**Kick-off: hover prototype for the two-seat eVTOL**

We are developing a two-seat personal eVTOL, a flying car. Before anyone sits in one, the flight test team needs a full-size prototype that hovers by radio control with nobody aboard. They will tune the controls with it and show it to investors. We build three a year.

**Flight**
- Carries a 100 kg test load in the cabin. Mass without it: 290 kg.
- Hovers for six minutes and lands with a quarter of its energy left.
- Hover power 103 kW. Our charger and ground equipment work at 355 V nominal.
- Full lift at least 1.5 times the loaded weight.
- The loss of any one motor, controller or battery leaves at least 20 seconds to land.
- People beside the craft and the pilot at the radio can both cut the power.

**Cabin**
- Room for two people side by side, at least 1.1 m wide inside.
- Each side is open over at least 1.2 m by 0.8 m. The crew loads ballast there, so no propeller may lie alongside.

**Ground and hall**
- Fits a bay 7.5 m long and 3.6 m wide, ready to fly. Two people roll it there by hand.
- Comes apart for the trailer into pieces no longer than 2.8 m.
- Survives a level drop of 200 mm while the rotors still carry two thirds of the weight.
- First flights are on the hall's four floor tethers. Each has an absorber that gives at 4 kN.
- Dry conditions only, indoors or outside on calm days.

**Cost**
Aim for 150,000 euros a craft in bought parts and shop hours, and no more than 10,000 euros of tooling for the whole series.

Processes and suppliers are open. Please come back with a layout, and say plainly which targets it misses.

The designer's answer:

**What the hover asks**

The brief allows 290 kg plus 100 kg of load. My estimate for a metal craft is 333 kg and 11 kg of wire, so I size everything for 444 kg. That is 444 × 9.81 = 4,360 N, or 1,090 N at each of four corners.

**Eight propellers at four corners**

Four single propellers are simplest. In a 3.6 m bay, beside a truss 360 mm wide, they could be about 1.6 m across and would need less power. But when one motor stops, the craft tips over. Eight separate propellers survive that. With two ahead of the cabin and two behind it on each side, the openings stay free. But four discs of 1.25 m and a 2.2 m cabin fill 7.2 m of the 7.5 m bay, and they need four outriggers and longer trusses.

I therefore stack two propellers at each corner, turning in opposite senses. With 1,250 mm discs centred 1,000 mm from the middle, the craft is 3,250 mm wide. The stations stand 2,100 mm ahead of and behind the centre, so the discs end 1,475 mm from it. The side openings end at 650 mm. Nothing tilts: speed differences give height, pitch, roll and yaw.

**Trusses outside, an open cabin between**

Top chords through the cabin would pass between the two occupants at chest height. So the trusses have top chords and the cabin has none. Its two keels carry the bending instead. They are 40 × 120 tube with a 4 mm wall, where most of the trusses' lower chords need only 1.5 to 2 mm.

Bonded carbon tube would save mass, but moulded joints and hand work do not suit the cost aim. I choose welded 6061-T6 tube, sawn to length, with laser-cut gussets. At three craft a year it needs only jigs.

For the trailer, both trusses come off at the cabin's ends. Milled 7075 plugs join the chords, held by 24 fit bolts with 11 mm shanks. Plug and tube are reamed together, so the joints carry load without slip.

**The lift stations**

Each outrigger is one 80 × 120 × 2 tube across the craft. At an estimated full pull of 1,940 N a station, its stress at the chord is 1,940 × 840 / 27,200 = 60 MPa, even without its diagonal braces. My limit is 66 MPa, 0.6 of the yield as welded.

Milled saddles above and below the tube are clamped by through bolts, with sleeves inside so that the tube is not crushed. The controllers bolt to the saddles' sides, with their fins in the downwash and short phase leads.

I estimate the station's twisting frequency at 61 to 64 Hz. The hover turns at 46 to 50 Hz. Full throttle, 3,900 rpm or 65 Hz, passes through it, and flight on one pack, at 3,630 rpm or 60.5 Hz, runs right beside it. Stiffer outriggers must lift the twisting well above 65 Hz, yet keep it below the beat of the two blades. That is twice the rotor speed: 92 Hz in hover, and 92 × √(344 / 444) = 81 Hz without the load. Their wall, its mass and whether this gap is wide enough are to be worked out.

**From bearing to blade**

A geared motor would be smaller, but adds eight gearboxes to lubricate. A direct outrunner does the job. Hover needs about 39 N m at 2,760 rpm above and 37 N m at 2,980 rpm below. The motor gives 50 N m continuously and 75 N m at peak.

Stator, winding and magnet ring are a bought kit. We turn the carrier, bell, hub and shaft, which avoids casting tools. The shaft runs in two 6205 bearings. The outer one is held both ways, because the lower motors hang upside down; the other slides on a wave spring. In the lower motors the spring's 200 N adds to about 545 N of thrust. At an equivalent load near 1,100 N, life is (14,000 / 1,100)³ million turns, about 11,500 hours of steady hover.

**Two packs that share no rotor**

One battery would be a single failure. I use two, each feeding one motor at every corner. A pack has four bought modules of 88.8 V in series, 355 V. Both hold 8 × 88.8 × 21 = 14.9 kWh. Six minutes at 103 kW take 10.3 kWh and leave 31%. Each pack gives 103,000 / 355 / 2 = 145 A; the modules allow 210 A.

If one pack fails, the other four motors need about 68 N m, within their peak. I estimate 30 seconds before heat and cells call a halt. At 3,630 rpm each motor then gives 25.8 kW. Hover draws 103 kW for 91 kW at the shafts, so each motor takes about 25.8 × 103 / 91 = 29.2 kW, or 82 A, and the pack gives 329 A, more as its voltage sags. Fuses of 70 A for a branch and 250 A for the pack would do for the hover, but would be overloaded during that time. I take 100 A and 400 A. Even if the pack sags to 300 V, they carry 29,200 / 300 = 97 A and 4 × 97 = 389 A, less than their ratings. A main cable feeds only two branches, so nothing but a short circuit can overload it, and that melts the pack fuse. Contactors and pack plugs then run up to 11% over their continuous ratings, which they bear for half a minute.

Each pack has its own stop loop through a key switch, a guarded button and a radio relay. Opening it drops both contactors and the motor commands.

**Legs without dampers**

Plain skids cannot be rolled, and four damped struts cost more and need mounts of their own. Two bent leaves of 7075 are both spring and axle beam. Each is clamped in rubber at two places, with a tie between its feet.

The front wheels stand 3,240 mm ahead of the centre and the rear ones 845 mm behind, so the rear axle carries 3,240 / 4,085 = 79% of the weight. Hence the rear leaf is 20 mm thick and the front one 12 mm.

A steel skid guards the tail. It touches after about 2.8 degrees, when the rear propeller tips are still some 260 mm up.

**A pod for three a year**

A carbon shell would be lighter, but its moulds and lay-up hours strain both cost figures. I form the pod from ABS, 4 mm thick, in four pieces, since a whole side cannot be formed this thin. Formed sides need draft, and the openings are trimmed on a router. Rounded ones, even 1,450 × 910 mm overall, would not take a full rectangle of 1.2 × 0.8 m. So they measure 1,224 × 824 mm with corners of 40 mm radius: the rectangle's corners lie 28 × √2 = 39.6 mm from the centres of these curves, just inside. Beside a windscreen 920 mm wide in front, the pillar at the upper front corner would be only about 60 mm wide; at 840 mm it is about 100 mm. The pane itself isn't in the model yet. Ahead of the cut-out for the rear leaf, 75 mm of shell remain. The stiffness of both strips is to be tested on the first shell. Floor and bulkheads are routed plywood, bonded in. The load lies in two bent trays, held by eye bolts in threaded bushes that are welded into the floor bearers.

**Cables, assembly and service**

The main power cables run between the keels, tied to welded bridges. The controllers' signal cables keep to the keels' walls and leave under the braces. The autopilot's tray stands on soft mounts at about 21 Hz, below rotor speed.

The frame is welded and painted first, then floor and bulkheads go in. Trusses, legs and motors follow, then boxes, packs and avionics. The pod closes round them, and the propellers go on last. Packs are charged in place and lift out by their straps through the side openings.

**Check against the brief**

- Load 100 kg: met, two trays of 50 kg.
- Mass 290 kg: missed, about 344 kg with wire, before the outriggers and keels are stiffened. This is the price of metal, ABS and plywood. Do you accept it, or shall we work out what carbon trusses and pod would save and cost?
- Six minutes with a quarter left: 31% by calculation, to be tested.
- 103 kW: estimated at 103 kW with no margin. Each kilogram that stiffens outriggers and keels adds about 0.35 kW, so expect a narrow miss; to be tested. 355 V: met.
- Full lift 1.5 times weight: 1,940 / 1,090 = 1.8 by estimate, to be tested.
- 20 seconds after a failure: missed until the outriggers are stiffer, since flight on one pack runs right beside the stations' twisting frequency. So does the partner of a lost motor or controller, which carries its corner alone. With stiffer outriggers, 30 by estimate, to be tested.
- Power cut by radio: provided, to be tested. At the craft: missed. The button is only about 430 mm in plan from the tips of the front left propellers, so with the rotors turning the radio is the safer way. It must move above the middle of the left opening, over a metre from any tip and clear of the ballast and packs that pass over the sill. The right opening needs one too, since nobody there can reach across. Their seats on the thin, curved shell and the wiring of both into each stop loop are to be worked out.
- Cabin width: met at mid-height, about 1,240 mm; it narrows toward floor and roof. Two people side by side: missed, since packs and avionics fill the middle and leave some 400 mm on each side; you ask 1,100 mm in all. As nobody flies aboard, may they stay? Side openings: met as drawn, 1,224 × 824 mm with 40 mm corners, so a full rectangle of 1.2 × 0.8 m fits, with no disc alongside. The shell left round them is to be tested. The rectangle clears the corners by only 0.4 mm, too little for trimming and joining two shells, so the corner radius must shrink.
- Bay: met, 6.64 m long and 3.25 m wide.
- Rolling by hand: four free wheels, to be tested; they do not steer. To turn the craft, its nose must be lifted, over 70 kg, so it needs a castored dolly under the front leaf, still to be designed.
- Trailer pieces: met with the propellers off, the longest about 2.4 m.
- 200 mm drop: the rear leaf reaches an estimated 470 of its 503 MPa at 235 mm. That isn't proof yet: at each clamp a pin's hole takes 10.5 of the leaf's 100 mm, and if the estimate left it out, the stress is 470 / 0.895 = 525 MPa. The stress at the hole after 200 mm must be calculated first, and the pin moved out of the leaf if it yields. To be tested.
- Tethers: M16 eyes rated 6.9 kN in line and 4.9 kN at 45 degrees, against 4 kN. Beyond that lean they are rated lower, so flying height and tether length must be set from the hall's floor points to stay within it. To be proof-loaded.
- Dry use: met; the bearings are sealed, the motors open.
- Cost: not costed. Sawn tube, laser-cut plate, formed ABS and bought motor kits serve it. Before release, parts and hours must be priced against your 150,000 euros, and forming moulds, welding jigs and bending tools against the 10,000.

Weak spots that stay open: the keels reach an estimated 67 MPa against my limit of 66, so they need a thicker wall. A tail-first landing may sink at no more than 0.5 m/s: can your pilots keep to that, or shall we design a sprung skid? The leaves have no damping, so a hard landing will bounce; the size of dampers beside them has to be calculated.

**Shaking stations and a stop too near the blades**

The model below has neither the stiffer outriggers nor the new stop buttons yet. Both hold up its release, and so do the thicker keels and the stress in the rear leaf.

design.py (build123d, millimetres) builds the pieces and their assembly, and ends with product, the parts list, where each made piece names the folder of its shop programs. Its other words: bodies: what moves as one, the first standing still; joins: how the copies of a body hold; joints: a tree, each at 0 in the pose drawn; rolls: how it runs on the floor; order: each copy with the way it comes from, and how far; show: about six seconds of the product at work; along: threaded on before the wire is fixed; carries: the load of its use; yearly: how many are made in a year; spec: the ratings, loads, sizes and flows of such a product; drives: what moves each axis; tools: tool points with their payload; balances: it walks, flies, swims or balances; harnesses: wires and cables with their ends, holds and runs, cut to length. Part 1 of 5:

FILE: design.py
"""Two-seat eVTOL hover prototype: a pod between two trusses, four coaxial lift stations, two leaf arches.

x runs from nose to tail and z up; the origin lies on the floor under the centre of thrust. Left is -y.
"""
import math
from functools import cache
from itertools import accumulate

from build123d import *


X, Y, Z = Vector(1, 0, 0), Vector(0, 1, 0), Vector(0, 0, 1)
SIDES = (-1, 1)  # left and right, or front and rear
ON = (Align.CENTER, Align.CENTER, Align.MIN)
UNDER = (Align.CENTER, Align.CENTER, Align.MAX)
CLEAR = {3: 3.4, 4: 4.5, 5: 5.5, 6: 6.6, 8: 9, 10: 11}  # ISO 273 clearance holes
PITCH = {3: 0.5, 4: 0.7, 5: 0.8, 6: 1, 8: 1.25, 10: 1.5, 12: 1.5, 16: 2}
LEAD_IN = 0.5
BOND, SEAM = 0.15, 0.18  # glue lines: the usual one, and that between the shells of the pod
PRESS, SOFT_PRESS = 0.025, 0.06  # interference of bearings in aluminium (N7), and under the ribs and knurls that grip in plastics
WELD_GAP = 0.2


def sin(a):
    return math.sin(math.radians(a))


def cos(a):
    return math.cos(math.radians(a))


def tan(a):
    return math.tan(math.radians(a))


STATION_X, STATION_Y = 2100, 1000
LOW_Z, TOP_Z, CHORD_Y = 625, 1090, 160  # centre lines of the chords
DEEP, LIGHT, CHORD, SQUARE = (40, 120, 2), (40, 120, 1.5), (40, 60, 1.5), (40, 40, 1.5)  # walls
KEEL_TUBE, CABIN_POST_TUBE = (*DEEP[:2], 4), (*SQUARE[:2], 3)  # the cabin has no top chord
BEAM, NOSE_POST_TUBE, NOSE_BAR_TUBE, T_BAR_TUBE = (80, 120, 2), (40, 100, 1.5), (25, 50, 2.5), (30, 30, 1.5)
HALF = SQUARE[0] / 2
INNER_Y, OUTER_Y = CHORD_Y - HALF, CHORD_Y + HALF
KEEL_BOTTOM, KEEL_TOP = LOW_Z - DEEP[1] / 2, LOW_Z + DEEP[1] / 2
UNDER_TOP = TOP_Z - CHORD[1] / 2
BEAM_IN, BEAM_OUT, BEAM_HALF = STATION_X - BEAM[0] / 2, STATION_X + BEAM[0] / 2, 1088
ROOT_X, CABIN_POST_X, CONSOLE_X = 1090, 945, 460
CROSS_BEAM_TUBE, BACK_STRUT_TUBE, BACK_STRUT_X = (60, 40, 3), (30, 40, 1.5), (360, 955)  # the strut rises between the packs
BRACE_X = 1480  # the braces leave the chords here, at 45 degrees
NOSE_X, NOSE_SLOPE, NOSE_BAR_Z, NOSE_BAR_LENGTH = -3080, 15, 972, 2000
NOSE_SHOE_X = -2950  # ahead of this butt weld the nose chords have the keels' wall, for the front arch's pads
CONVERTER_X, FRONT_FRAME_X, REAR_FRAME_X = -2450, -1840, 1690
REAR_ROOT_Z, REAR_KNEE_X, REAR_SLOPE = 1235, 1200, 14
TAIL_X, TAIL_Z, TAIL_RAIL_Z, TAIL_RISE, T_BAR_Z, T_BAR_LENGTH = 2930, 1010, 660, 5, 1130, 520
SKID_TUBE, SKID_STRUT_TUBE = (25, 1.5), (20, 2)  # steel
SKID_X, SKID_Z, SKID_LENGTH, SKID_ROOT_X = 3230, 130, 2380, 2700
SKID_LUG = [(85, -24), (85, 24), (12, 72), (-80, -38), (-56, -58)]  # along and across the strut, from the rail's underside
SKID_LUG_T, SKID_LUG_NOTCH, SKID_SCREW_X = 4, 25, (2640, 2740)
SKID_Y = OUTER_Y + SKID_LUG_T / 2
ROOT_CROSS_X = 1240  # holds the chords to their spacing beside the splice
LOW_CROSS_X = (FRONT_FRAME_X, -BRACE_X, -ROOT_CROSS_X, -CABIN_POST_X, -105, ROOT_CROSS_X, BRACE_X, -FRONT_FRAME_X)
GUSSET_T, BRACKET_T, GUSSET_R = 1.5, 2, 8
STATION_GUSSET = [(-2340, 1110), (-2340, 1000), (-2290, 950), (-2060, 950), (-2020, 1000), (-2020, 1110)]
NOSE_GUSSET = [(-2740, 840), (-2740, 760), (-2400, 670), (-2400, 755), (-2520, 820), (-2520, 905), (-2560, 885)]
FRAME_GUSSET = [(-1960, 1110), (-1960, 1040), (-1950, 930), (-1826, 930), (-1790, 1060), (-1790, 1110)]
SLOPE_GUSSET = [(1550, 1168), (1550, 1100), (1570, 960), (1880, 900), (1830, 1098)]
CORNER_GUSSET = [(1910, 1078), (1910, 990), (1990, 800), (2114, 760), (2114, 1027)]
TAIL_GUSSET = [(2760, 1024), (2760, 990), (2800, 900), (2916, 830), (2944, 830), (2944, 1024)]
RIVET_D, RIVET_HOLE = 4.8, 4.9
CHORD_RIVETS, DIAGONAL_RIVETS = [(-2660, 790), (-2610, 755), (-2560, 775), (-2510, 730)], [(-2560, 864)]
CLEAT, CLEAT_H, NOSE_PLATE = (75, 4), 95, (360, 120, 3)
ROOT_FIT, ROOT_LEAD_IN, ROOT_HALF, ROOT_BOLT_X, ROOT_BOLT_Z = (0.6, 1.2), 3, 90, 60, 40  # plugs inside the chords, their play across and in depth
ROOT_HOLE, FIT_BOLT, NUT_WASHER = 11, (65, 19.5), (21, 8)  # H7 for DIN 609 M10: length, thread
UPPER_ROOT_HALF, UPPER_ROOT_BOLT_X, ROOT_STEP, ROOT_RAMP = 60, 42, KEEL_TUBE[2] - DEEP[2], 10
SLEEVE_D, BUSH_D = 18, 20
EYE_X, EYE_BUSH, EYE_SEAT, EYE_TAP = 1320, (28, 134), (36, 10), 32  # a tether must lean 70 degrees to reach a propeller
FLOOR_TUBE, FLOOR_BEARER_LENGTH, FLOOR_BEVEL, FLOOR_PITCH = (30, 60, 1.5), 970, 50, 290
FLOOR_BEARER_X = [-830 + k * FLOOR_PITCH for k in range(6)]
BALLAST_TRAY, BALLAST_R, BALLAST_Y, LASHING_Y = (360, 230, 30, 1.5), 2, 365, 80  # long, wide, high, thick; each takes 50 kg of steel plates
BALLAST_X, LASHING_BUSH_D, LASHING_TAP = FLOOR_BEARER_X[3] + FLOOR_PITCH / 2, 16, 16  # the load trims the craft level
CLIP_NUT, BOX_NUT = (7, 1, 10, 5, 6.5, 12), (9, 1.5, 13, 6, 7.5, 14)  # rivet nuts: hole, head's height and width, thread, its start and end
TRAY_NUT, PACK_NUT = (9, 1.5, 13, 6, 10, 16.5), (11, 1.5, 16, 8, 8.5, 16.5)
CLIP_D, LEAD_CLIP_D, CLIP_STEPS, LEAD_X, LEAD_CLIP_Z = 10, 14, (150, 325, 495, 670), 14, 40
TIE_MOUNT, TUBE_PLUG = (25, 19, 6), (3, 8)
TIE_BRIDGE, TIE_SLOT = (30, 16, TIE_MOUNT[2], 1.5), 7  # long, wide, high, thick

POD_HALF, POD_WALL, POD_DRAFT, POD_POLE = 625, 4, 2.5, Vector(-150, 0, 1040)
POD_JOINT_X = -100  # a whole side cannot be formed this thin; the seam across sill and roof is filled before painting
POD_PROFILE = [  # the centre section: x, z, and how full the side is from there (2 round, 7 nearly square)
    (-1200, 850, 6), (-1198, 1060, 6), (-1140, 1195, 5.5), (-960, 1292, 4.8), (-600, 1440, 3.9), (-200, 1565, 3.3), (200, 1630, 3.2),
    (560, 1625, 3.4), (850, 1515, 4.8), (975, 1385, 6.5), (1005, 1120, 7), (1010, 820, 7), (975, 600, 6.5), (800, 492, 5.5),
    (450, 435, 4.6), (0, 402, 4.2), (-500, 398, 4.4), (-900, 410, 5), (-1110, 470, 5.5), (-1190, 625, 6)]
POD_BUTTOCKS = (0, 0.1, 0.2, 0.3, 0.4, 0.5, 0.59, 0.68, 0.76, 0.83, 0.89, 0.935, 0.966, 0.984, 0.993, 0.997, 0.999)  # of POD_HALF
DOOR, DOOR_AT = (1224, 824, 40), (38, 992)  # long, high, corner radius: a full 1200 x 800 fits; x and z of its middle
SCREEN, SCREEN_R, SCREEN_AT, SCREEN_RAKE, ROOF_RAKE = (1010, 840, 480), 200, (-410, 0, 1270), 18, -7  # long, wide in front, wide behind
ARCH_NOTCH, NOTCH_LEAN = (725, 760), 8  # the pod is cut away behind and below this corner, clear of the leaf's stroke
AERIAL_X, AERIAL_H, RECEIVER_X, RECEIVER_D, RECEIVER_H, ROOF_HOLE = 470, 212, 590, 160, 96, 18
ROOF_SEAL, ROOF_STUD = (16.2, 30, 3), 20
FLOOR_T, BULKHEAD_T, REAR_BULKHEAD_X = 6, 3, 768
FRONT_BULKHEAD_X = -CABIN_POST_X - HALF - BULKHEAD_T
FLOOR_Z = KEEL_BOTTOM + FLOOR_T
HAND_HOLE, HAND_HOLE_Y, HAND_HOLE_Z = (180, 260, 50), 330, 870  # to the front root bolts and the rear arch's clamps
HATCH, HATCH_LAP, HATCH_Z, STRUT_SLIT_Z = (560, 170), 30, 1320, 1095

TYRE_D, TYRE_W, BEAD_D, RIM_W, WHEEL_HUB = 310, 104, 127, 72, 84
LEAF_W, FOOT_ABOVE, FOOT_BELOW = 100, 42, 45
FRONT_CURVE, REAR_CURVE = (220, 620, 46, 150, 12), (305, 520, 55, 200, 20)  # 7075-T6 bends at 8 thicknesses or more
FRONT_ARCH_X, REAR_ARCH_X, PEDESTAL_H = -3065, 845, 60
PAD, LINER, CLAMP_BOLTS, CLAMP_PIN = (142, 88, 8), (100, 70, 3), (118, 64), (10, 5)  # pin: diameter, length beyond each face of the leaf
FRONT_BRIDGE_T, REAR_BRIDGE_T = 8, 10  # the cabin hangs from the rear leaf by its bridges
LINER_SQUEEZE, LINER_RELIEF, PIN_SEAT = 0.35, (12, 19, 22), (10.2, 5)  # relief: holes and their pitches
LINER_SET = LINER[2] - LINER_SQUEEZE
BRIDGE_SLOT = LEAF_W + 1
WHEEL_BEARING = (20, 47, 14, 28.6)  # 6204: bore, outside, width, inner ring
AXLE_FLANGE, AXLE_PCD, AXLE_SHOULDER, AXLE_THREAD, AXLE_PITCH, AXLE_END, SPLIT_PIN_D = (72, 8), 54, (26, 26), 16, 1.5, 136, 4
AXLE_D, AXLE_SPIGOT, HUB_END = WHEEL_BEARING[0] - 0.02, 16, AXLE_SHOULDER[1] + WHEEL_HUB
AXLE_STEP, SPLIT_PIN_Z, AXLE_RELIEF = HUB_END - 1, HUB_END + 19, (13.6, 3)
TIE_D, TIE_THREAD, TIE_GRIP, TIE_GAP, COUPLING = 8, 30, 14, 10, (17, 60)

# ---- Lift drive. Heights count from the saddle's face
SADDLE_W, SADDLE_T, SADDLE_LIP, SADDLE_BOLT_Y, SADDLE_BAR, SADDLE_RAIL = 120, 30, 4, 70, 16, 16
SADDLE_BOSS, SADDLE_SINK, SADDLE_R, SADDLE_FIT = 34, (26, 17), 7, 0.6
MOTOR_PCD, PILOT_D, PILOT_H = 100, 60, 3  # four M8
MOTOR_BEARING, BEARING_Z = (25, 52, 15, 33.6), (6, 58)  # 6205
CARRIER_D, CARRIER_FLOOR, CARRIER_POCKET, CARRIER_TUBE, CARRIER_LAND, CARRIER_VENT = 179, 7, 171, 62, 46, (50, 117)
BEARING_TOP = BEARING_Z[1] + MOTOR_BEARING[2]
CARRIER_TOP, CIRCLIP, CIRCLIP_GROOVE = BEARING_TOP + 5, (55, 2), 2.15  # DIN 472 52 x 2
WAVE_SPRING, WAVE_ROOM = (44, 51.5), 3  # 5 high when free
STATOR_BORE, STATOR_D, STACK_Z, STACK_H, SLOTS, POLES, AIR_GAP, END_TURN, LEAD_R = 176, 216, 34, 30, 24, 28, 1, 8, 100
MOTOR_D, MOTOR_H, SKIRT_Z, BELL_TOP_T, BELL_EDGE = 240, 95, 6, 6, 8
BELL_MOUTH, BELL_BORE, BELL_ROOM = 236, 234, 232  # the magnet ring passes the mouth without losing its glue
SPOKES, SPOKE_W, WINDOW_R, WINDOW_CORNER = 8, 14, (41, 104), 7
SHAFT_FLANGE, SHAFT_COLLAR, SHAFT_SPIGOT, SHAFT_THREAD, SHAFT_PITCH, SHAFT_END, SHAFT_BORE = (72, 8), 31, (42, 12), 25, 1.5, -8, 18
SHAFT_NUT = (32, 38, 10.5)  # face, outside, height
SPIGOT_HOLLOW = (32, 10)  # diameter, depth: the shaft's spigot only centres bell and hub
RING_PIN, RING_PINS = (4, 6), 4  # between the magnets; they carry the torque, and keep the ring centred as the bell warms
HUB_D, HUB_H, HUB_PCD, HUB_ROOM, HUB_BORE, HUB_SEAT, PROP_SPIGOT = 74, 70, 60, 60, 12, 15, (20, 12)  # six M8 on 60 round a 20 spigot
LOCK_WASHER = (8.7, 13.5, 2.5)
PROP_D, PROP_BOSS, PROP_PLATE, PROP_ANGLE = 1250, (92, 30), (86, 5), -45
BLADE = [(30, 60, 26, 0), (90, 76, 21, 16), (160, 116, 15, 28), (250, 126, 13, 23), (380, 112, 10, 15.5), (500, 88, 7, 12),
         (590, 60, 5, 10), (PROP_D / 2, 28, 2, 9.5)]  # radius, chord, thickness, blade angle
CONTROLLER, CONTROLLER_FLANGE = (170, 210, 72), 8  # high, long, deep
FIN_H, FIN_GAP, FIN_PITCH, FIN_GAPS, END_COVER = 22, 6, 9, 19, (14, 1.5)  # cover: length, how far it stands proud
PHASE_PITCH, DC_PITCH, TERMINAL_Z, SENSOR_Z, GLAND = 42, 90, 18, 42, (19, 22)  # M16 glands: flats, length
SLIP = 0.04  # play of spigots and bonded seats

# ---- Battery pack, from the bottom of its front face
PACK_X, PACK_Y, PACK_W, PACK_H, PACK_BASE, COVER_T, COVER_LAP = 180, 120, 152, 280, (202, 3), 1.2, 2
BEARER_TUBE, BEARER_LENGTH, PACK_FEET_X, PACK_FEET_Y = (40, 25, 2), 460, (40, 350, 550), 89
PANEL_T, PARTITION_X, PARTITION_T, PARTITION_H, WALL_R = 10, 95, 3, 238, 2
MODULE, MODULES, POST_H, POLE_Y, MONITOR_Y = (110, 148, 240), 4, 8, 52, 26
MODULE_FOOT_Y, VENT, VENT_Y, EARTH_X, EARTH_Z, LUG_T = 55, (40, 8), 35, 188, 45, 0.8
MODULE_PITCH, PLENUM = MODULE[0] + 4, 25  # air rises between the modules, which have room to swell
MODULE_X = [PARTITION_X + PARTITION_T + MODULE[0] / 2 + k * MODULE_PITCH for k in range(MODULES)]
PACK_L, POLE_Z = MODULE_X[-1] + MODULE[0] / 2 + PLENUM + PANEL_T, PACK_BASE[1] + MODULE[2] + POST_H
FAN, FAN_HOLES, FAN_Y, FAN_Z = (60, 15, 57), 50, 28, 205  # side, depth, throat; it sits toward the middle of the cabin
DUCT_TUBE, DUCT_END_X, DUCT_SEAL = (60, 0.5), 1008, (FAN[2], 76, 4)
PACK_LID_T, SHIELD_T, SHIELD_R = 2, 1.5, 3
SLING, SLING_X, SLING_RISE, SLING_SLOT = (40, 1.5), (100, 465), 28, 5
PLACARD, PLACARD_Z = (270, 128, 0.5), 146
TAP_FUSE, CURRENT_SENSOR, CURRENT_SENSOR_Z = (10, 42, 1), (40, 24, 16), 196  # tap: barrel, reach from its screw, tongue
BAR_W, BAR_T, BAR_R = 24, 3, 4
CONTACTOR_Y, CONTACTOR_Z, CONTACTOR_D, CONTACTOR_H, CONTACTOR_EARS, OUTPUT_Y = 37, 55, 56, 58, 70, 22
HEADER_Z, HEADER, HEADER_SCREWS, HEADER_MOUTH = (125, 175), (64, 32), 80, 24
BAR_X, PACK_FUSE, BRANCH_FUSE, AUX_FUSE = PANEL_T + CONTACTOR_H, (76, 30, 22, 3, 8), (62, 20, 16, 2, 6), (50, 10, 12, 2, 6)  # hole pitch, body, blade, thickness, screw
PACK_BOARD, PACK_BOARD_HOLES, PACK_BOARD_Z, BOARD_T, STANDOFF_H = (136, 70), (126, 60), 240, 1.6, 8
LINK_AT, LINK_SOCKET = (-61, 150), (12, 16, 14)  # M12 socket: thread, length outside and inside
COVER_SCREW_Z, COVER_SCREW_Y, COVER_PILOT, COVER_HOLE = (35, 215), 50, (2.8, 14), 4

# ---- Distribution box, from its middle
BOX, BOX_WALL, BOX_Z, LID_T, LID_SCREWS = (100, 240, 170), 2.5, 895, 2, (226, 156)  # deep, wide, high
BOX_EAR_Z, BOX_EAR, BOSS_D, INSERT = 55, (24, 8), 18, (9, 10)
STUD_SCREW, STUD_HOLE = 16, 15  # over bar, lug and disc spring, 8 mm of thread or more stay in the insert
PLUS_BAR, MINUS_BAR, BOX_BAR_W = (26, 45), (17, -35), 20  # height of the seat over the middle, z
PLUS_Y, MINUS_Y = (-95, -15, 42, 95), (-67, 15, 42, 67)  # branch, main, converter, branch
LARGE_OUTLET, SMALL_OUTLET = 36, 26
BOX_OUTLETS = [(-81, LARGE_OUTLET), (0, LARGE_OUTLET), (81, LARGE_OUTLET), (PLUS_Y[2], SMALL_OUTLET)]  # y, diameter
OUTLET_X = 26
CONVERTER, CONVERTER_Y, CONVERTER_Z, CONVERTER_HOLES, CONVERTER_PLATE = (84, 200, 42), 46, 940, 220, (230, 700, 1110)

# ---- Avionics
TRAY_X, TRAY, MOUNT_X, MOUNT_H = -250, (310, 370, 2), 80, 20
HOOD, HOOD_R, HOOD_NOTCH, HOOD_SCREW_X = (260, 185, 1), 2, (280, 90, 15), 144  # long, high, thick
TRAY_Z = KEEL_TOP + TRAY_NUT[1] + MOUNT_H
HUB_BOARD, HUB_BOARD_HOLES, HUB_BOARD_SUPPORTS = (170, 150), (112, 136), [(s * 63, -10) for s in SIDES]
AUTOPILOT, RADIO, BACKUP, STOP_RECEIVER, RANGEFINDER = (96, 44, 32), (64, 34, 16), (110, 38, 30), (60, 32, 18), (36, 70, 22)
INNER_UNIT_Y, OUTER_UNIT_Y, STRAP, STRAP_X, STRAP_SLOT = 116, 165, (20, 1.5), -5, 6
STOP_X, STOP_Z, STOP_BOX, STOP_HOLES, STOP_HOLE_Z = -1370, 1112, (170, 74, 56), 190, 24


# ---------------------------------------------------------------- frame
class Member:
    """A sawn tube along its own X from a to b, its depth toward up. Each end lies in a plane of the given normal, or is square.

    holes: (mouth, way, diameter, depth) in the frame of a and b.
    """

    def __init__(self, section, a, b, up=Z, ends=(None, None), holes=()):
        way = (Vector(b) - Vector(a)).normalized()
        plane = Plane(a, x_dir=way, z_dir=up - way * up.dot(way))
        turned = lambda v: Vector(v.dot(plane.x_dir), v.dot(plane.y_dir), v.dot(plane.z_dir))
        self.section, self.length, self.place = section, (Vector(b) - Vector(a)).length, plane.location
        self.ends = [X if n is None else turned(n) / n.dot(way) for n in ends]
        self.holes = [(turned(Vector(at) - Vector(a)), turned(along), d, depth) for at, along, d, depth in holes]


def drilled(holes):
    """Cuts holes (mouth, way, diameter, depth) in the part that is being built."""
    for at, along, d, depth in holes:
        add(Solid.make_cylinder(d / 2, depth, Plane(at, z_dir=along)), mode=Mode.SUBTRACT)


@cache
def make_tube(member):
    *outside, wall = member.section
    spare = max(outside)
    with BuildPart() as tube:
        with BuildSketch(Plane.YZ.offset(-spare)):
            if len(outside) == 1:
                Circle(outside[0] / 2)
                Circle(outside[0] / 2 - wall, mode=Mode.SUBTRACT)
            else:
                Rectangle(*outside)
                Rectangle(outside[0] - 2 * wall, outside[1] - 2 * wall, mode=Mode.SUBTRACT)
        extrude(amount=member.length + 2 * spare)
        split(bisect_by=Plane((0, 0, 0), z_dir=member.ends[0]))
        split(bisect_by=Plane((member.length, 0, 0), z_dir=-member.ends[1]))
        drilled(member.holes)
    return tube.part


def across(x, z, d):
    """A hole through both side walls of a chord."""
    return (x, -HALF, z), Y, d, 2 * HALF


def on_nose(x, above=0):
    """A point of the nose chord, so far above its centre line."""
    return Vector(x, 0, LOW_Z + (-BEAM_OUT - x) * tan(NOSE_SLOPE) + above / cos(NOSE_SLOPE))


def on_slope(x, above=0):
    return Vector(x, 0, REAR_ROOT_Z - (x - REAR_KNEE_X) * tan(REAR_SLOPE) + above / cos(REAR_SLOPE))


def on_rail(x, above=0):
    return Vector(x, 0, TAIL_RAIL_Z + (x - BEAM_OUT) * tan(TAIL_RISE) + above / cos(TAIL_RISE))


def leaning(angle):
    """The upward normal of a face that falls toward the tail by this angle."""
    return Vector(sin(angle), 0, cos(angle))


def lower_root_holes(x):
    return [across(x, LOW_Z + s * ROOT_BOLT_Z, ROOT_HOLE) for s in SIDES]


def box_holes(end):
    return [((end * (STATION_X + HALF), 0, BOX_Z + s * BOX_EAR_Z), X * -end, BOX_NUT[0], 5) for s in SIDES]


NOSE_UP, SLOPE_UP, KNEE = leaning(NOSE_SLOPE), leaning(REAR_SLOPE), leaning(90 + REAR_SLOPE / 2)
NOSE_TOP, SLOPE_UNDER = LIGHT[1] / 2, -CHORD[1] / 2
NOSE_POST_X, BRACE_RUN = NOSE_X + NOSE_POST_TUBE[1] / 2, BEAM_IN - BRACE_X
SKID_AT, SKID_ROOT = Vector(SKID_X, 0, SKID_Z), on_rail(SKID_ROOT_X, -HALF)
SKID_WAY = (SKID_AT - SKID_ROOT).normalized()
SKID_PLANE = Plane(SKID_ROOT + Y * SKID_LUG_T / 2, x_dir=SKID_WAY, z_dir=-Y)


def brace(end, side):
    """The four braces are one piece, turned about z."""
    points = [(end * BRACE_X, side * OUTER_Y, LOW_Z), (end * BEAM_IN, side * (OUTER_Y + BRACE_RUN), LOW_Z)][::end * side]
    way = (Vector(points[1]) - Vector(points[0])).normalized()
    holes = [(Vector(points[0]) + way * s - Z * LIGHT[1] / 2, Z, CLIP_NUT[0], 5) for s in CLIP_STEPS]
    return Member(LIGHT, *points, ends=(Y, X)[::end * side], holes=holes)


def floor_bearer(holes=()):
    """Lies under both keels; its ends are bevelled to the belly."""
    ends = [(0, s * FLOOR_BEARER_LENGTH / 2, KEEL_BOTTOM - FLOOR_TUBE[1] / 2) for s in SIDES]
    return Member(FLOOR_TUBE, *ends, ends=[Vector(0, s * cos(FLOOR_BEVEL), -sin(FLOOR_BEVEL)) for s in SIDES], holes=holes)


KEEL = Member(KEEL_TUBE, (-ROOT_X, 0, LOW_Z), (ROOT_X, 0, LOW_Z), holes=[
    *lower_root_holes(ROOT_BOLT_X - ROOT_X), *lower_root_holes(ROOT_X - ROOT_BOLT_X),
    *(((TRAY_X + s * MOUNT_X, 0, KEEL_TOP), -Z, TRAY_NUT[0], 5) for s in SIDES)])
CROSS_TUBE = Member(SQUARE, (0, -INNER_Y, 0), (0, INNER_Y, 0))
POST = Member(SQUARE, (0, 0, KEEL_TOP), (0, 0, UNDER_TOP), X)
CABIN_STUB = Member(CHORD, (CABIN_POST_X - HALF, 0, 0), (ROOT_X, 0, 0), holes=[across(ROOT_X - UPPER_ROOT_BOLT_X, 0, ROOT_HOLE)])
CABIN_POST = Member(CABIN_POST_TUBE, (CABIN_POST_X, 0, KEEL_TOP), (CABIN_POST_X, 0, REAR_ROOT_Z + SLOPE_UNDER), X)
CONSOLE_STRUT = Member(SQUARE, (HALF - CABIN_POST_X, 0, 1025), (-CONSOLE_X, 0, KEEL_TOP), ends=(X, Z))
BEARER = Member(BEARER_TUBE, (0, -BEARER_LENGTH / 2, 0), (0, BEARER_LENGTH / 2, 0), holes=[
    ((0, s * PACK_Y + t * PACK_FEET_Y, BEARER_TUBE[1] / 2), -Z, PACK_NUT[0], 6) for s in SIDES for t in SIDES])
CROSS_BEAM = Member(CROSS_BEAM_TUBE, (0, -INNER_Y, 0), (0, INNER_Y, 0))
BACK_STRUT = Member(BACK_STRUT_TUBE, (BACK_STRUT_X[0], 0, KEEL_TOP), (BACK_STRUT_X[1], 0, REAR_ROOT_Z - CROSS_BEAM_TUBE[1] / 2), ends=(Z, Z))
FLOOR_BEARER = floor_bearer()
BALLAST_BEARER = floor_bearer([((0, s * BALLAST_Y + t * LASHING_Y, KEEL_BOTTOM), -Z, LASHING_BUSH_D + WELD_GAP, FLOOR_TUBE[1]) for s in SIDES for t in SIDES])
ROOT_CHORD = Member(DEEP, (ROOT_X, 0, LOW_Z), (BEAM_IN, 0, LOW_Z), holes=[
    *lower_root_holes(ROOT_X + ROOT_BOLT_X), ((EYE_X, 0, KEEL_TOP), -Z, EYE_BUSH[0], DEEP[1])])
OUTRIGGER = Member(BEAM, (0, -BEAM_HALF, LOW_Z), (0, BEAM_HALF, LOW_Z), holes=[
    ((0, s * STATION_Y + t * SADDLE_BOLT_Y, KEEL_TOP), -Z, SLEEVE_D + WELD_GAP, BEAM[1]) for s in SIDES for t in SIDES])
BRACE = brace(1, 1)
NOSE_SHOE = Member(KEEL_TUBE, on_nose(NOSE_X), on_nose(NOSE_SHOE_X), ends=(X, None))
NOSE_CHORD = Member(LIGHT, on_nose(NOSE_SHOE_X), on_nose(-BEAM_OUT), ends=(None, X), holes=[across(x, z, RIVET_HOLE) for x, z in CHORD_RIVETS])
NOSE_POST = Member(NOSE_POST_TUBE, on_nose(NOSE_POST_X, NOSE_TOP), (NOSE_POST_X, 0, UNDER_TOP), X, (NOSE_UP, None))
TOP_CHORD = Member(CHORD, (NOSE_X, 0, TOP_Z), (-ROOT_X, 0, TOP_Z), holes=[across(-ROOT_X - UPPER_ROOT_BOLT_X, TOP_Z, ROOT_HOLE)])
NOSE_CROSS = Member(CHORD, (NOSE_X + HALF, -INNER_Y, 0), (NOSE_X + HALF, INNER_Y, 0))
NOSE_BAR = Member(NOSE_BAR_TUBE, *((NOSE_X - NOSE_BAR_TUBE[0] / 2, s * NOSE_BAR_LENGTH / 2, NOSE_BAR_Z) for s in SIDES))
NOSE_DIAGONAL = Member(SQUARE, on_nose(-2630, NOSE_TOP), (-2240, 0, UNDER_TOP), ends=(NOSE_UP, Z), holes=[across(x, z, RIVET_HOLE) for x, z in DIAGONAL_RIVETS])
FRONT_BOX_POST = Member(SQUARE, (-STATION_X, 0, KEEL_TOP), (-STATION_X, 0, UNDER_TOP), X, holes=box_holes(-1))
FRONT_DIAGONAL = Member(SQUARE, (-2040, 0, KEEL_TOP), (-1890, 0, UNDER_TOP), ends=(Z, Z))
SWAY_BRACE = Member(SQUARE, (0, -INNER_Y, 730), (0, INNER_Y, 1015), ends=(Y, Y))
PLAN_BRACE = Member(SQUARE, (-2390, INNER_Y, TOP_Z), (-2170, -INNER_Y, TOP_Z), ends=(Y, Y))
REAR_STUB = Member(CHORD, (ROOT_X, 0, REAR_ROOT_Z), on_slope(REAR_KNEE_X), ends=(None, KNEE), holes=[across(ROOT_X + UPPER_ROOT_BOLT_X, REAR_ROOT_Z, ROOT_HOLE)])
SLOPE_CHORD = Member(CHORD, on_slope(REAR_KNEE_X), on_slope(STATION_X + HALF), ends=(KNEE, X))
REAR_POST = Member(SQUARE, (REAR_FRAME_X, 0, KEEL_TOP), on_slope(REAR_FRAME_X, SLOPE_UNDER), X, (None, SLOPE_UP))
REAR_BOX_POST = Member(SQUARE, (STATION_X, 0, KEEL_TOP), on_slope(STATION_X, SLOPE_UNDER), X, (None, SLOPE_UP), box_holes(1))
RISING_DIAGONAL = Member(SQUARE, (1410, 0, KEEL_TOP), on_slope(1640, SLOPE_UNDER), ends=(Z, SLOPE_UP))
FALLING_DIAGONAL = Member(SQUARE, on_slope(1755, SLOPE_UNDER), (2030, 0, KEEL_TOP), ends=(SLOPE_UP, Z))
TAIL_RAIL = Member(SQUARE, on_rail(BEAM_OUT), on_rail(TAIL_X + 25), ends=(X, None), holes=[across(x, on_rail(x).Z, BUSH_D + WELD_GAP) for x in SKID_SCREW_X])
TAIL_POST = Member(SQUARE, on_rail(TAIL_X) + Z * HALF, (TAIL_X, 0, T_BAR_Z - T_BAR_TUBE[1] / 2), X)
TAIL_STAY = Member(SQUARE, (STATION_X + HALF, 0, TAIL_Z), (TAIL_X - HALF, 0, TAIL_Z))
TAIL_DIAGONAL = Member(SQUARE, (BEAM_OUT, 0, 610), (TAIL_X - HALF, 0, 960), ends=(X, X))
T_BAR = Member(T_BAR_TUBE, *((TAIL_X, s * T_BAR_LENGTH / 2, T_BAR_Z) for s in SIDES))
SKID_STRUT = Member(SKID_STRUT_TUBE, SKID_ROOT + SKID_WAY * (SKID_LUG_NOTCH + SKID_LUG_T), SKID_AT)
SKID_BAR = Member(SKID_TUBE, *(SKID_AT + Y * s * SKID_LENGTH / 2 for s in SIDES), -SKID_WAY, holes=[
    (SKID_AT + Y * s * SKID_Y - SKID_WAY * SKID_TUBE[0] / 2, SKID_WAY, SKID_STRUT_TUBE[0] + WELD_GAP, SKID_TUBE[0] / 2) for s in SIDES])
CRUSH_SLEEVE = Member((SLEEVE_D, 3.5), (0, 0, KEEL_BOTTOM), (0, 0, KEEL_TOP), X)


def plate(corners, thickness, radius, holes=()):
    """A flat piece on z = 0 with rounded corners; holes are (x, y, diameter)."""
    with BuildPart() as flat:
        with BuildSketch() as outline:
            with BuildLine():
                Polyline(*corners, close=True)
            make_face()
            if radius:
                fillet(outline.vertices(), radius)
            for x, y, d in holes:
                with Locations((x, y)):
                    Circle(d / 2, mode=Mode.SUBTRACT)
        extrude(amount=thickness, dir=Z)
    return flat.part


def oblong(length, width, x=0, y=0):
    return [(x + s * length / 2, y + t * width / 2) for s, t in ((-1, -1), (1, -1), (1, 1), (-1, 1))]


def bolt_circle(diameter, count, start=0):
    return [(diameter / 2 * cos(start + 360 * k / count), diameter / 2 * sin(start + 360 * k / count)) for k in range(count)]


def sized(points, d):
    return [(x, y, d) for x, y in points]


@cache
def make_station_gusset():
    return plate(STATION_GUSSET, GUSSET_T, GUSSET_R)


@cache
def make_nose_gusset():
    return plate(NOSE_GUSSET, GUSSET_T, GUSSET_R, sized(CHORD_RIVETS + DIAGONAL_RIVETS, RIVET_HOLE))


@cache
def make_frame_gusset():
    return plate(FRAME_GUSSET, GUSSET_T, GUSSET_R)


@cache
def make_slope_gusset():
    return plate(SLOPE_GUSSET, GUSSET_T, GUSSET_R)


@cache
def make_corner_gusset():
    return plate(CORNER_GUSSET, GUSSET_T, GUSSET_R)


@cache
def make_tail_gusset():
    return plate(TAIL_GUSSET, GUSSET_T, GUSSET_R)


def make_nose_plate():
    return plate(oblong(*NOSE_PLATE[:2]), NOSE_PLATE[2], 4)


@cache
def make_outrigger_cap():
    return plate(oblong(*BEAM[:2]), BRACKET_T, 2, [(s * (LEAD_X + clip_centre(LEAD_CLIP_D).X), s * LEAD_CLIP_Z, CLIP_NUT[0]) for s in SIDES])


def make_converter_plate():
    width, bottom, top = CONVERTER_PLATE
    return plate(oblong(width, top - bottom, 0, (top + bottom) / 2 - CONVERTER_Z), BRACKET_T, GUSSET_R, sized(oblong(2 * CONVERTER_Y, CONVERTER_HOLES), CLEAR[5]))


def make_stop_bracket():
    return plate(oblong(STOP_HOLES + 24, STOP_BOX[1]), BRACKET_T, GUSSET_R, [(s * STOP_HOLES / 2, STOP_HOLE_Z, CLEAR[5]) for s in SIDES])


@cache
def make_skid_lug():
    """The strut is welded into its notch."""
    screws = [tuple(SKID_PLANE.to_local_coords(on_rail(x)))[:2] for x in SKID_SCREW_X]
    with BuildPart() as lug:
        add(plate(SKID_LUG, SKID_LUG_T, GUSSET_R, sized(screws, CLEAR[10])))
        with Locations((SKID_LUG_NOTCH, 0)):
            Box(SKID_LUG[0][0], SKID_STRUT_TUBE[0] + WELD_GAP, SKID_LUG_T, align=(Align.MIN, Align.CENTER, Align.MIN), mode=Mode.SUBTRACT)
    return lug.part


@cache
def make_strut_cap():
    with BuildPart() as cap:
        Cylinder(SKID_STRUT_TUBE[0] / 2, SKID_LUG_T, align=ON)  # keeps water out of the skid
    return cap.part


@cache
def make_cleat():
    leg, wall = CLEAT
    with BuildPart() as cleat:
        with BuildSketch():
            Polygon((0, 0), (leg, 0), (leg, wall), (wall, wall), (wall, leg), (0, leg), align=None)
        extrude(amount=CLEAT_H / 2, both=True)
    return cleat.part


@cache
def make_tapped_bush():
    with BuildPart() as bush:
        Cylinder(BUSH_D / 2, DEEP[0])
        Hole(10 / 2)  # M10
    return bush.part


EYE_BUSH_OUTSIDE = [(EYE_BUSH[0] - 2, EYE_BUSH[1]), (EYE_BUSH[0] - WELD_GAP, EYE_BUSH[1] - 1), (EYE_BUSH[0] - WELD_GAP, EYE_SEAT[1]), EYE_SEAT]
LASHING_BUSH_H = FLOOR_TUBE[1] + FLOOR_T


@cache
def make_tether_bush():
    """The eye seats on z = 0; the stem is welded into both flanges of the chord."""
    with BuildPart() as bush:
        add(turned((0, EYE_BUSH[1]), *EYE_BUSH_OUTSIDE, (EYE_SEAT[0], 0), (0, 0)))
        drilled(tapped((0, 0, 0), Z, 16, (EYE_TAP, EYE_BUSH[1])))
    return bush.part


@cache
def make_lashing_bush():
    """Stands through bearer and floor, so that the eye clamps the ballast tray on metal."""
    with BuildPart() as bush:
        Cylinder(LASHING_BUSH_D / 2, LASHING_BUSH_H, align=UNDER)
        drilled(tapped((0, 0, 0), -Z, 8, (LASHING_TAP, LASHING_BUSH_H)))
    return bush.part


LASHING_POINTS = oblong(FLOOR_PITCH, 2 * LASHING_Y)


def channel(width, height, thickness, radius, length):
    """A bent sheet along x, its back on z = 0 and its legs upward."""
    side = (width - thickness) / 2
    with BuildPart() as sheet:
        with BuildLine(Plane.YZ) as middle:
            FilletPolyline((-side, height), (-side, thickness / 2), (side, thickness / 2), (side, height), radius=radius + thickness / 2)
        with BuildSketch(Plane((0, -side, height))):
            Rectangle(length, thickness)
        sweep(path=middle.wire())
    return sheet.part


@cache
def make_ballast_tray():
    """A rim on all four sides stops the load; the open corners drain."""
    long, wide, high, thick = BALLAST_TRAY
    corner = 2 * (BALLAST_R + thick)
    with BuildPart() as tray:
        add(channel(wide, high, thick, BALLAST_R, long - corner))
        add(channel(long, high, thick, BALLAST_R, wide - corner), rotation=(0, 0, 90))
        with Locations(*LASHING_POINTS):
            Hole(CLEAR[8] / 2)
    return tray.part


def root_fitting(section, half, windows, bolts, step=0):
    """A plug that joins two chords end to end and keeps the bolts from crushing them. It lies on its side, a step smaller all round at -x.

    Each truss is welded with its chords on these plugs in its own cabin; the holes of tube and plug are then reamed in line.
    """
    thick, high = ((size - 2 * section[2] - play) / 2 for size, play in zip(section, ROOT_FIT))
    edge = [(half, high), *([(ROOT_RAMP, high), (0, high - step)] if step else []), (-half, high - step)]
    with BuildPart() as plug:
        with BuildSketch() as side:
            Polygon(*edge, *((x, -y) for x, y in reversed(edge)), align=None)
            chamfer([v for v in side.vertices() if abs(v.X) > ROOT_RAMP + 1], ROOT_LEAD_IN)
            for x, length, height in windows:
                with Locations((x, 0)):
                    RectangleRounded(length, height, 9, mode=Mode.SUBTRACT)
        extrude(amount=thick, both=True)
        if step:
            with Locations(*((-half / 2, 0, s * thick) for s in SIDES)):
                Box(half, 2 * high, 2 * step, mode=Mode.SUBTRACT)
        with BuildSketch(Plane.XZ):
            with Locations(*((x, s * z) for x, z in ((half, thick), (-half, thick - step)) for s in SIDES)):
                RegularPolygon(ROOT_LEAD_IN, 4)
        extrude(amount=high, both=True, mode=Mode.SUBTRACT)
        with Locations(*bolts):
            Hole(ROOT_HOLE / 2)
    return plug.part


LOWER_ROOT_BOLTS, UPPER_ROOT_BOLTS = oblong(2 * ROOT_BOLT_X, 2 * ROOT_BOLT_Z), [(s * UPPER_ROOT_BOLT_X, 0) for s in SIDES]
LOWER_ROOT_WINDOWS = [(-67, 34, 52), (-24, 42, 94), (24, 42, 94), (67, 34, 52)]  # x, length, height
UPPER_ROOT_WINDOWS = [(0, 58, 42)]


@cache
def make_lower_root_fitting():
    return root_fitting(DEEP, ROOT_HALF, LOWER_ROOT_WINDOWS, LOWER_ROOT_BOLTS, ROOT_STEP)


@cache
def make_upper_root_fitting():
    return root_fitting(CHORD, UPPER_ROOT_HALF, UPPER_ROOT_WINDOWS, UPPER_ROOT_BOLTS)


# ---------------------------------------------------------------- pod
POD_RUN = [0, *accumulate(math.dist(a[:2], b[:2]) for a, b in zip(POD_PROFILE, POD_PROFILE[1:] + POD_PROFILE[:1]))]


def buttock_points(part):
    """The points of the skin that lie this part of the half width out from the centre plane."""
    points = []
    for x, z, full in POD_PROFILE:
        ray = Vector(x, 0, z) - POD_POLE
        lean = 1 - tan(POD_DRAFT) * part * POD_HALF / ray.length
        points.append(POD_POLE + ray * ((1 - part ** full) ** (1 / full) * lean) + Y * (part * POD_HALF))
    return points


def buttock(part, depth):
    """A buttock line, moved this deep under the skin."""
    points = buttock_points(part)
    line = Edge.make_spline(points, periodic=True, parameters=POD_RUN)
    moved = [p - line.tangent_at(p).cross(q - p).normalized() * depth for p, q in zip(points, buttock_points(part + 1e-5))]
    if part in (POD_BUTTOCKS[0], POD_BUTTOCKS[-1]):  # the first and last stay flat
        moved = [Vector(p.X, part * (POD_HALF - depth), p.Z) for p in moved]
    return Edge.make_spline(moved, periodic=True, parameters=POD_RUN)


def panelled(line):
    """A buttock line as one Bezier curve for each panel of the skin."""
    curve = line.geom_adaptor()
    knots = [(run, Vector(curve.Value(run)), Vector(curve.DN(run, 1)) / 3) for run in POD_RUN]
    return Wire([Edge.make_bezier(p, p + u * (b - a), q - v * (b - a), q) for (a, p, u), (b, q, v) in zip(knots, knots[1:])])


@cache
def pod_body(depth=0):
    """The right half of the pod as a solid, this deep under the skin."""
    return Solid.make_loft([panelled(buttock(part, depth)) for part in POD_BUTTOCKS])


POD_SLOTS = [(-1, LOW_Z, DEEP[1]), (-1, TOP_Z, CHORD[1]), (1, REAR_ROOT_Z, CHORD[1])]  # end, z, depth of the chords that pass
SLOT_R, SLOT_GAP = 7, 2
SCREEN_PLANE, ROOF_PLANE = (Plane(Pos(at) * Rot(0, -rake, 0)) for at, rake in ((SCREEN_AT, SCREEN_RAKE), (POD_POLE, ROOF_RAKE)))


@cache
def on_roof(x):
    """The place of a fitting on the roof's ridge, square to it."""
    ridge = buttock(0, 0)
    at = max(ridge.intersect(Plane.YZ.offset(x)).vertices(), key=lambda v: v.Z)
    way = ridge.tangent_at(Vector(at))
    return Plane(Vector(at), x_dir=way, z_dir=way.cross(Y)).location


def roof_holes():
    return [tuple(ROOF_PLANE.to_local_coords(on_roof(x).position))[:2] for x in (AERIAL_X, RECEIVER_X)]


def duct_holes():
    """Where the packs' ducts pass the rear bulkhead and the skin."""
    return [(s * (PACK_Y - FAN_Y), PACK_Z + FAN_Z, DUCT_TUBE[0] + 2 * BOND) for s in SIDES]


def chord_slot(z, depth):
    with BuildSketch() as opening:
        with Locations((0, z)):
            RectangleRounded(2 * (OUTER_Y + SLOT_R), depth + 2 * SLOT_GAP, SLOT_R)
    return opening.face()


def arch_notch():
    """The rear arch and the keels leave the pod here."""
    (x, z), reach = ARCH_NOTCH, 400
    with BuildSketch() as opening:
        Polygon((x, z), (x + reach * tan(NOTCH_LEAN), z - reach), (x + reach, z - reach), (x + reach, z), align=None)
        fillet(opening.vertices(), SLOT_R)
    return opening.face()


def doorway():
    with BuildSketch() as opening:
        with Locations(DOOR_AT):
            RectangleRounded(*DOOR)
    return opening.face()


def windscreen():
    long, front, rear = SCREEN
    with BuildSketch() as opening:
        Polygon((-long / 2, -front / 2), (long / 2, -rear / 2), (long / 2, rear / 2), (-long / 2, front / 2), align=None)
        fillet(opening.vertices(), SCREEN_R)
    return opening.face()


@cache
def pod_side():
    with BuildPart() as shell:
        add(pod_body())
        add(pod_body(POD_WALL), mode=Mode.SUBTRACT)
        with BuildSketch(Plane.XZ):
            add(doorway())
        extrude(amount=-2 * POD_HALF, mode=Mode.SUBTRACT)
        with BuildSketch(SCREEN_PLANE):
            add(windscreen())
        extrude(amount=POD_HALF, mode=Mode.SUBTRACT)
        with BuildSketch(ROOF_PLANE):
            with Locations(*roof_holes()):
                Circle(ROOF_HOLE / 2)
        extrude(amount=2 * POD_HALF, mode=Mode.SUBTRACT)
        for end, z, depth in POD_SLOTS:
            with BuildSketch(Plane.YZ.offset(end * 900)):
                add(chord_slot(z, depth))
            extrude(amount=end * 400, mode=Mode.SUBTRACT)
        with BuildSketch(Plane.XZ):
            add(arch_notch())
        extrude(amount=2 * POD_HALF, both=True, mode=Mode.SUBTRACT)
        drilled([((REAR_BULKHEAD_X, y, z), X, d, POD_HALF) for y, z, d in duct_holes() if y > 0])
    return shell.part


def make_shell(end, side):
    """The front or the rear part of a side."""
    with BuildPart() as shell:
        add(pod_side())
        split(bisect_by=Plane((POD_JOINT_X + end * SEAM / 2, 0, 0), z_dir=X * end))
        if side < 0:
            mirror(about=Plane.XZ, mode=Mode.REPLACE)
    return shell.part


def pod_section(plane):
    """The room inside the right half of the pod on this plane, less the glue line."""
    return plane.to_local_coords(pod_body(POD_WALL + BOND).intersect(Face.make_rect(6000, 6000, plane)).faces()[0])


HATCH_SCREWS = oblong(*(size - HATCH_LAP for size in HATCH), 0, HATCH_Z)


def bulkhead_outline(x):
    """Stands on the floor boards and on both keels. Its edge is sanded to the formed shells before they are bonded."""
    with BuildSketch() as outline:
        add(pod_section(Plane.YZ.offset(max(x, x + BULKHEAD_T, key=abs))))
        mirror(about=Plane.YZ)
        split(bisect_by=Plane.ZX.offset(FLOOR_Z))
        add(chord_slot(KEEL_BOTTOM - SLOT_GAP, 2 * DEEP[1]), mode=Mode.SUBTRACT)
        with Locations(*((s * HAND_HOLE_Y, HAND_HOLE_Z) for s in SIDES)):
            RectangleRounded(*HAND_HOLE, mode=Mode.SUBTRACT)
    return outline.sketch


def make_front_bulkhead():
    with BuildPart() as wall:
        with BuildSketch():
            add(bulkhead_outline(FRONT_BULKHEAD_X))
            add(chord_slot(TOP_Z, CHORD[1]), mode=Mode.SUBTRACT)
            with Locations((0, HAND_HOLE_Z)):
                RectangleRounded(*HAND_HOLE, mode=Mode.SUBTRACT)
        extrude(amount=BULKHEAD_T, dir=Z)
    return wall.part


def make_rear_bulkhead():
    with BuildPart() as wall:
        with BuildSketch():
            add(bulkhead_outline(REAR_BULKHEAD_X))
            RectangleRounded(BACK_STRUT_TUBE[0] + 2 * SLOT_GAP, 2 * STRUT_SLIT_Z, SLOT_R, mode=Mode.SUBTRACT)
            with Locations((0, HATCH_Z)):
                RectangleRounded(*(size - 2 * HATCH_LAP for size in HATCH), HATCH_LAP, mode=Mode.SUBTRACT)
        extrude(amount=BULKHEAD_T, dir=Z)
        drilled([((y, z, 0), Z, d, BULKHEAD_T) for y, z, d in duct_holes() + sized(HATCH_SCREWS, CLEAR[4])])
    return wall.part


def make_hatch():
    return plate(oblong(*HATCH, 0, HATCH_Z), BULKHEAD_T, 12, sized(HATCH_SCREWS, CLEAR[4]))


@cache
def make_floor_board():
    """Lies on the bearers between a keel and the skin; the left one is the right one turned over."""
    with BuildPart() as floor:
        with BuildSketch():
            add(pod_section(Plane.XY.offset(KEEL_BOTTOM)))
            split(bisect_by=Plane.ZX.offset(OUTER_Y + 2 * SLOT_GAP))  # clear of the welds
            split(bisect_by=Plane.YZ.offset(FRONT_BULKHEAD_X))
            split(bisect_by=Plane.YZ.offset(REAR_BULKHEAD_X + BULKHEAD_T), keep=Keep.BOTTOM)
            with Locations(*((BALLAST_X + x, BALLAST_Y + y) for x, y in LASHING_POINTS)):
                Circle(LASHING_BUSH_D / 2 + 2 * SLOT_GAP, mode=Mode.SUBTRACT)
        extrude(amount=FLOOR_T, dir=Z)
    return floor.part


# ---------------------------------------------------------------- standard parts
SOCKET_HEAD = {3: (5.5, 2.5), 4: (7, 3), 5: (8.5, 4), 6: (10, 5), 8: (13, 6), 10: (16, 8)}  # ISO 4762: head, key
LOCK_NUT = {5: (8, 4.7, 6.2), 8: (13, 6.8, 9.2), 10: (16, 8.4, 11.4)}  # ISO 7040: flats, hexagon, height
CLINCH_HOLE = 5.4  # M4


def turned(*corners):
    """A piece turned about z from the (diameter, z) corners of its section."""
    with BuildPart() as piece:
        with BuildSketch(Plane.XZ):
            with BuildLine():
                Polyline(*((d / 2, z) for d, z in corners), close=True)
            make_face()
        revolve(axis=Axis.Z)
    return piece.part


@cache
def make_ring(bore, outside, height):
    return turned((bore, 0), (outside, 0), (outside, height), (bore, height))


@cache
def make_screw(d, length):
    head, key = SOCKET_HEAD[d]
    with BuildPart() as screw:
        Cylinder(head / 2, d, align=ON)
        Cylinder(d / 2, length, align=UNDER)
        with BuildSketch(Plane.XY.offset(d)):
            RegularPolygon(key / 2, 6, major_radius=False)
        extrude(amount=-0.55 * d, mode=Mode.SUBTRACT)
    return screw.part


@cache
def make_tapping_screw(d, length):
    return turned((0, -length), (0.2 * d, -length), (d, 0.8 * d - length), (d, 0), (1.9 * d, 0), (1.9 * d, 0.48 * d), (1.25 * d, 0.83 * d), (0, 0.83 * d))

@cache
def make_nut(d, flats, hexagon, height=0):
    with BuildPart() as nut:
        with BuildSketch():
            RegularPolygon(flats / 2, 6, major_radius=False)
        extrude(amount=hexagon)
        if height:
            Cylinder(0.45 * flats, height, align=ON)
        Hole(d / 2)
    return nut.part


def make_lock_nut(d):
    return make_nut(d, *LOCK_NUT[d])


@cache
def make_rivet_nut(hole, height, head, d, start, end):
    return turned((d, -end), (hole, -end), (hole, 0), (head, 0), (head, height), (d + 1, height), (d + 1, -start), (d, -start))


@cache
def make_clinch_stud():
    return turned((0, 0), (5, 0), (5, 11.4), (3.8, 12), (0, 12))


@cache
def make_clinch_nut():
    return turned((4, -0.9), (CLINCH_HOLE, -0.9), (CLINCH_HOLE, 0), (7.9, 0), (7.9, 2), (4, 2))


@cache
def make_blind_rivet(grip):
    """As set."""
    return turned((3, 0.6), (3, 2), (6.5, 1.6), (10, 0.7), (10, 0), (RIVET_D, 0), (RIVET_D, -grip), (6, -grip), (7, -grip - 2), (5, -grip - 5), (0, -grip - 6), (0, 0.6))


@cache
def make_grommet(hole):
    """The wall reaches from z = 0 upward."""
    flange, bore, top = hole + 6, hole - 6, BOX_WALL + 2  # a skin closes the bore round the cables against fingers; it is not drawn
    return turned((bore, -2), (flange, -2), (flange, 0), (hole, 0), (hole, BOX_WALL), (flange, BOX_WALL), (flange, top), (bore, top))


@cache
def make_tube_plug(section):
    """The tube ends on z = 0 and runs down from there."""
    *outside, wall = section
    head, depth = TUBE_PLUG
    with BuildPart() as plug:
        for inset, height, mode in ((0, head, Mode.ADD), (2 * wall - SOFT_PRESS, -depth, Mode.ADD), (2 * wall + 4, -depth, Mode.SUBTRACT)):
            with BuildSketch():
                if len(outside) == 1:
                    Circle((outside[0] - inset) / 2)
                else:
                    RectangleRounded(outside[0] - inset, outside[1] - inset, 2)
            extrude(amount=height, mode=mode)
        chamfer(plug.edges().group_by(Axis.Z)[-1], 1)
    return plug.part


def make_inner_ring(bore, outside, width, race):
    return make_ring(bore, race, width)


def make_outer_ring(bore, outside, width, race):
    return make_ring(race + 0.4, outside, width)


EYE_BOLT = {8: (13, 20, 6, 36, 36), 16: (27, 35, 12, 63, 62)}  # DIN 580: shank, collar and ring's bore, collar's height, ring, height


def hoop(radius, wire):
    return turned(*((2 * (radius + r), z) for r, z in bolt_circle(wire, 8, 22.5)))


@cache
def make_eye_bolt(d):
    shank, collar, neck, ring, height = EYE_BOLT[d]
    with BuildPart() as eye:
        add(turned((0, -shank), (d, -shank), (d, 0), (collar, 0), (collar, 0.45 * neck), (d / 2, neck), (0, neck)))
        with Locations(Location((0, 0, height - ring / 2), (90, 0, 0))):
            add(hoop((ring + collar) / 4, (ring - collar) / 2))
        with Locations((0, 0, -shank)):
            add(make_ring(d, ring, shank), mode=Mode.SUBTRACT)
    return eye.part


@cache
def make_fit_bolt():
    """DIN 609 M10: its ground shank fills the holes of both walls."""
    length, threaded = FIT_BOLT
    with BuildPart() as bolt:
        with BuildSketch():
            RegularPolygon(16 / 2, 6, major_radius=False)
        extrude(amount=6.4)
        Cylinder(ROOT_HOLE / 2, length - threaded, align=UNDER)
        Cylinder(10 / 2, length, align=UNDER)
    return bolt.part


@cache
def make_anchor_nut():
    return turned((4, 0), (18, 0), (18, 1), (7, 1), (7, 5), (4, 5))


@cache
def make_spring_pin():
    d, length = RING_PIN
    with BuildPart() as pin:
        add(turned((0.6 * d, 0), (d, 0), (d, LEAD_IN - length), (d - LEAD_IN, -length), (0.6 * d, -length)))
        Box(d, 0.4, length, align=(Align.MIN, Align.CENTER, Align.MAX), mode=Mode.SUBTRACT)
    return pin.part


@cache
def make_circlip():
    groove, thick = CIRCLIP
    lugs = [(s * 6, 3.8 - groove / 2) for s in SIDES]
    with BuildPart() as ring:
        with BuildSketch():
            Circle(groove / 2)
            with Locations((0, -0.9)):
                Circle(groove / 2 - 3.8, mode=Mode.SUBTRACT)
            with Locations(*lugs):
                Circle(2.8)
                Circle(1.25, mode=Mode.SUBTRACT)
            Rectangle(7.5, groove, align=(Align.CENTER, Align.MAX), mode=Mode.SUBTRACT)
        extrude(amount=thick)
    return ring.part


@cache
def make_wave_spring():
    return make_ring(*WAVE_SPRING, WAVE_ROOM)


def clip_centre(d):
    return Vector(d / 2 + 9, 0, d / 2 + 2.6)


@cache
def make_clip(d):
    """A lined P-clip. Its screw stands on the origin and the cables run along y."""
    centre = clip_centre(d)
    with BuildPart() as clip:
        with BuildSketch(Plane.XZ):
            with Locations((-7, 0)):
                Rectangle(centre.X + 7, 2, align=Align.MIN)
            with Locations((centre.X, centre.Z)):
                Circle(d / 2 + 2.5)
                Circle(d / 2, mode=Mode.SUBTRACT)
        extrude(amount=7.5, both=True)
        Hole(5.3 / 2)
    return clip.part
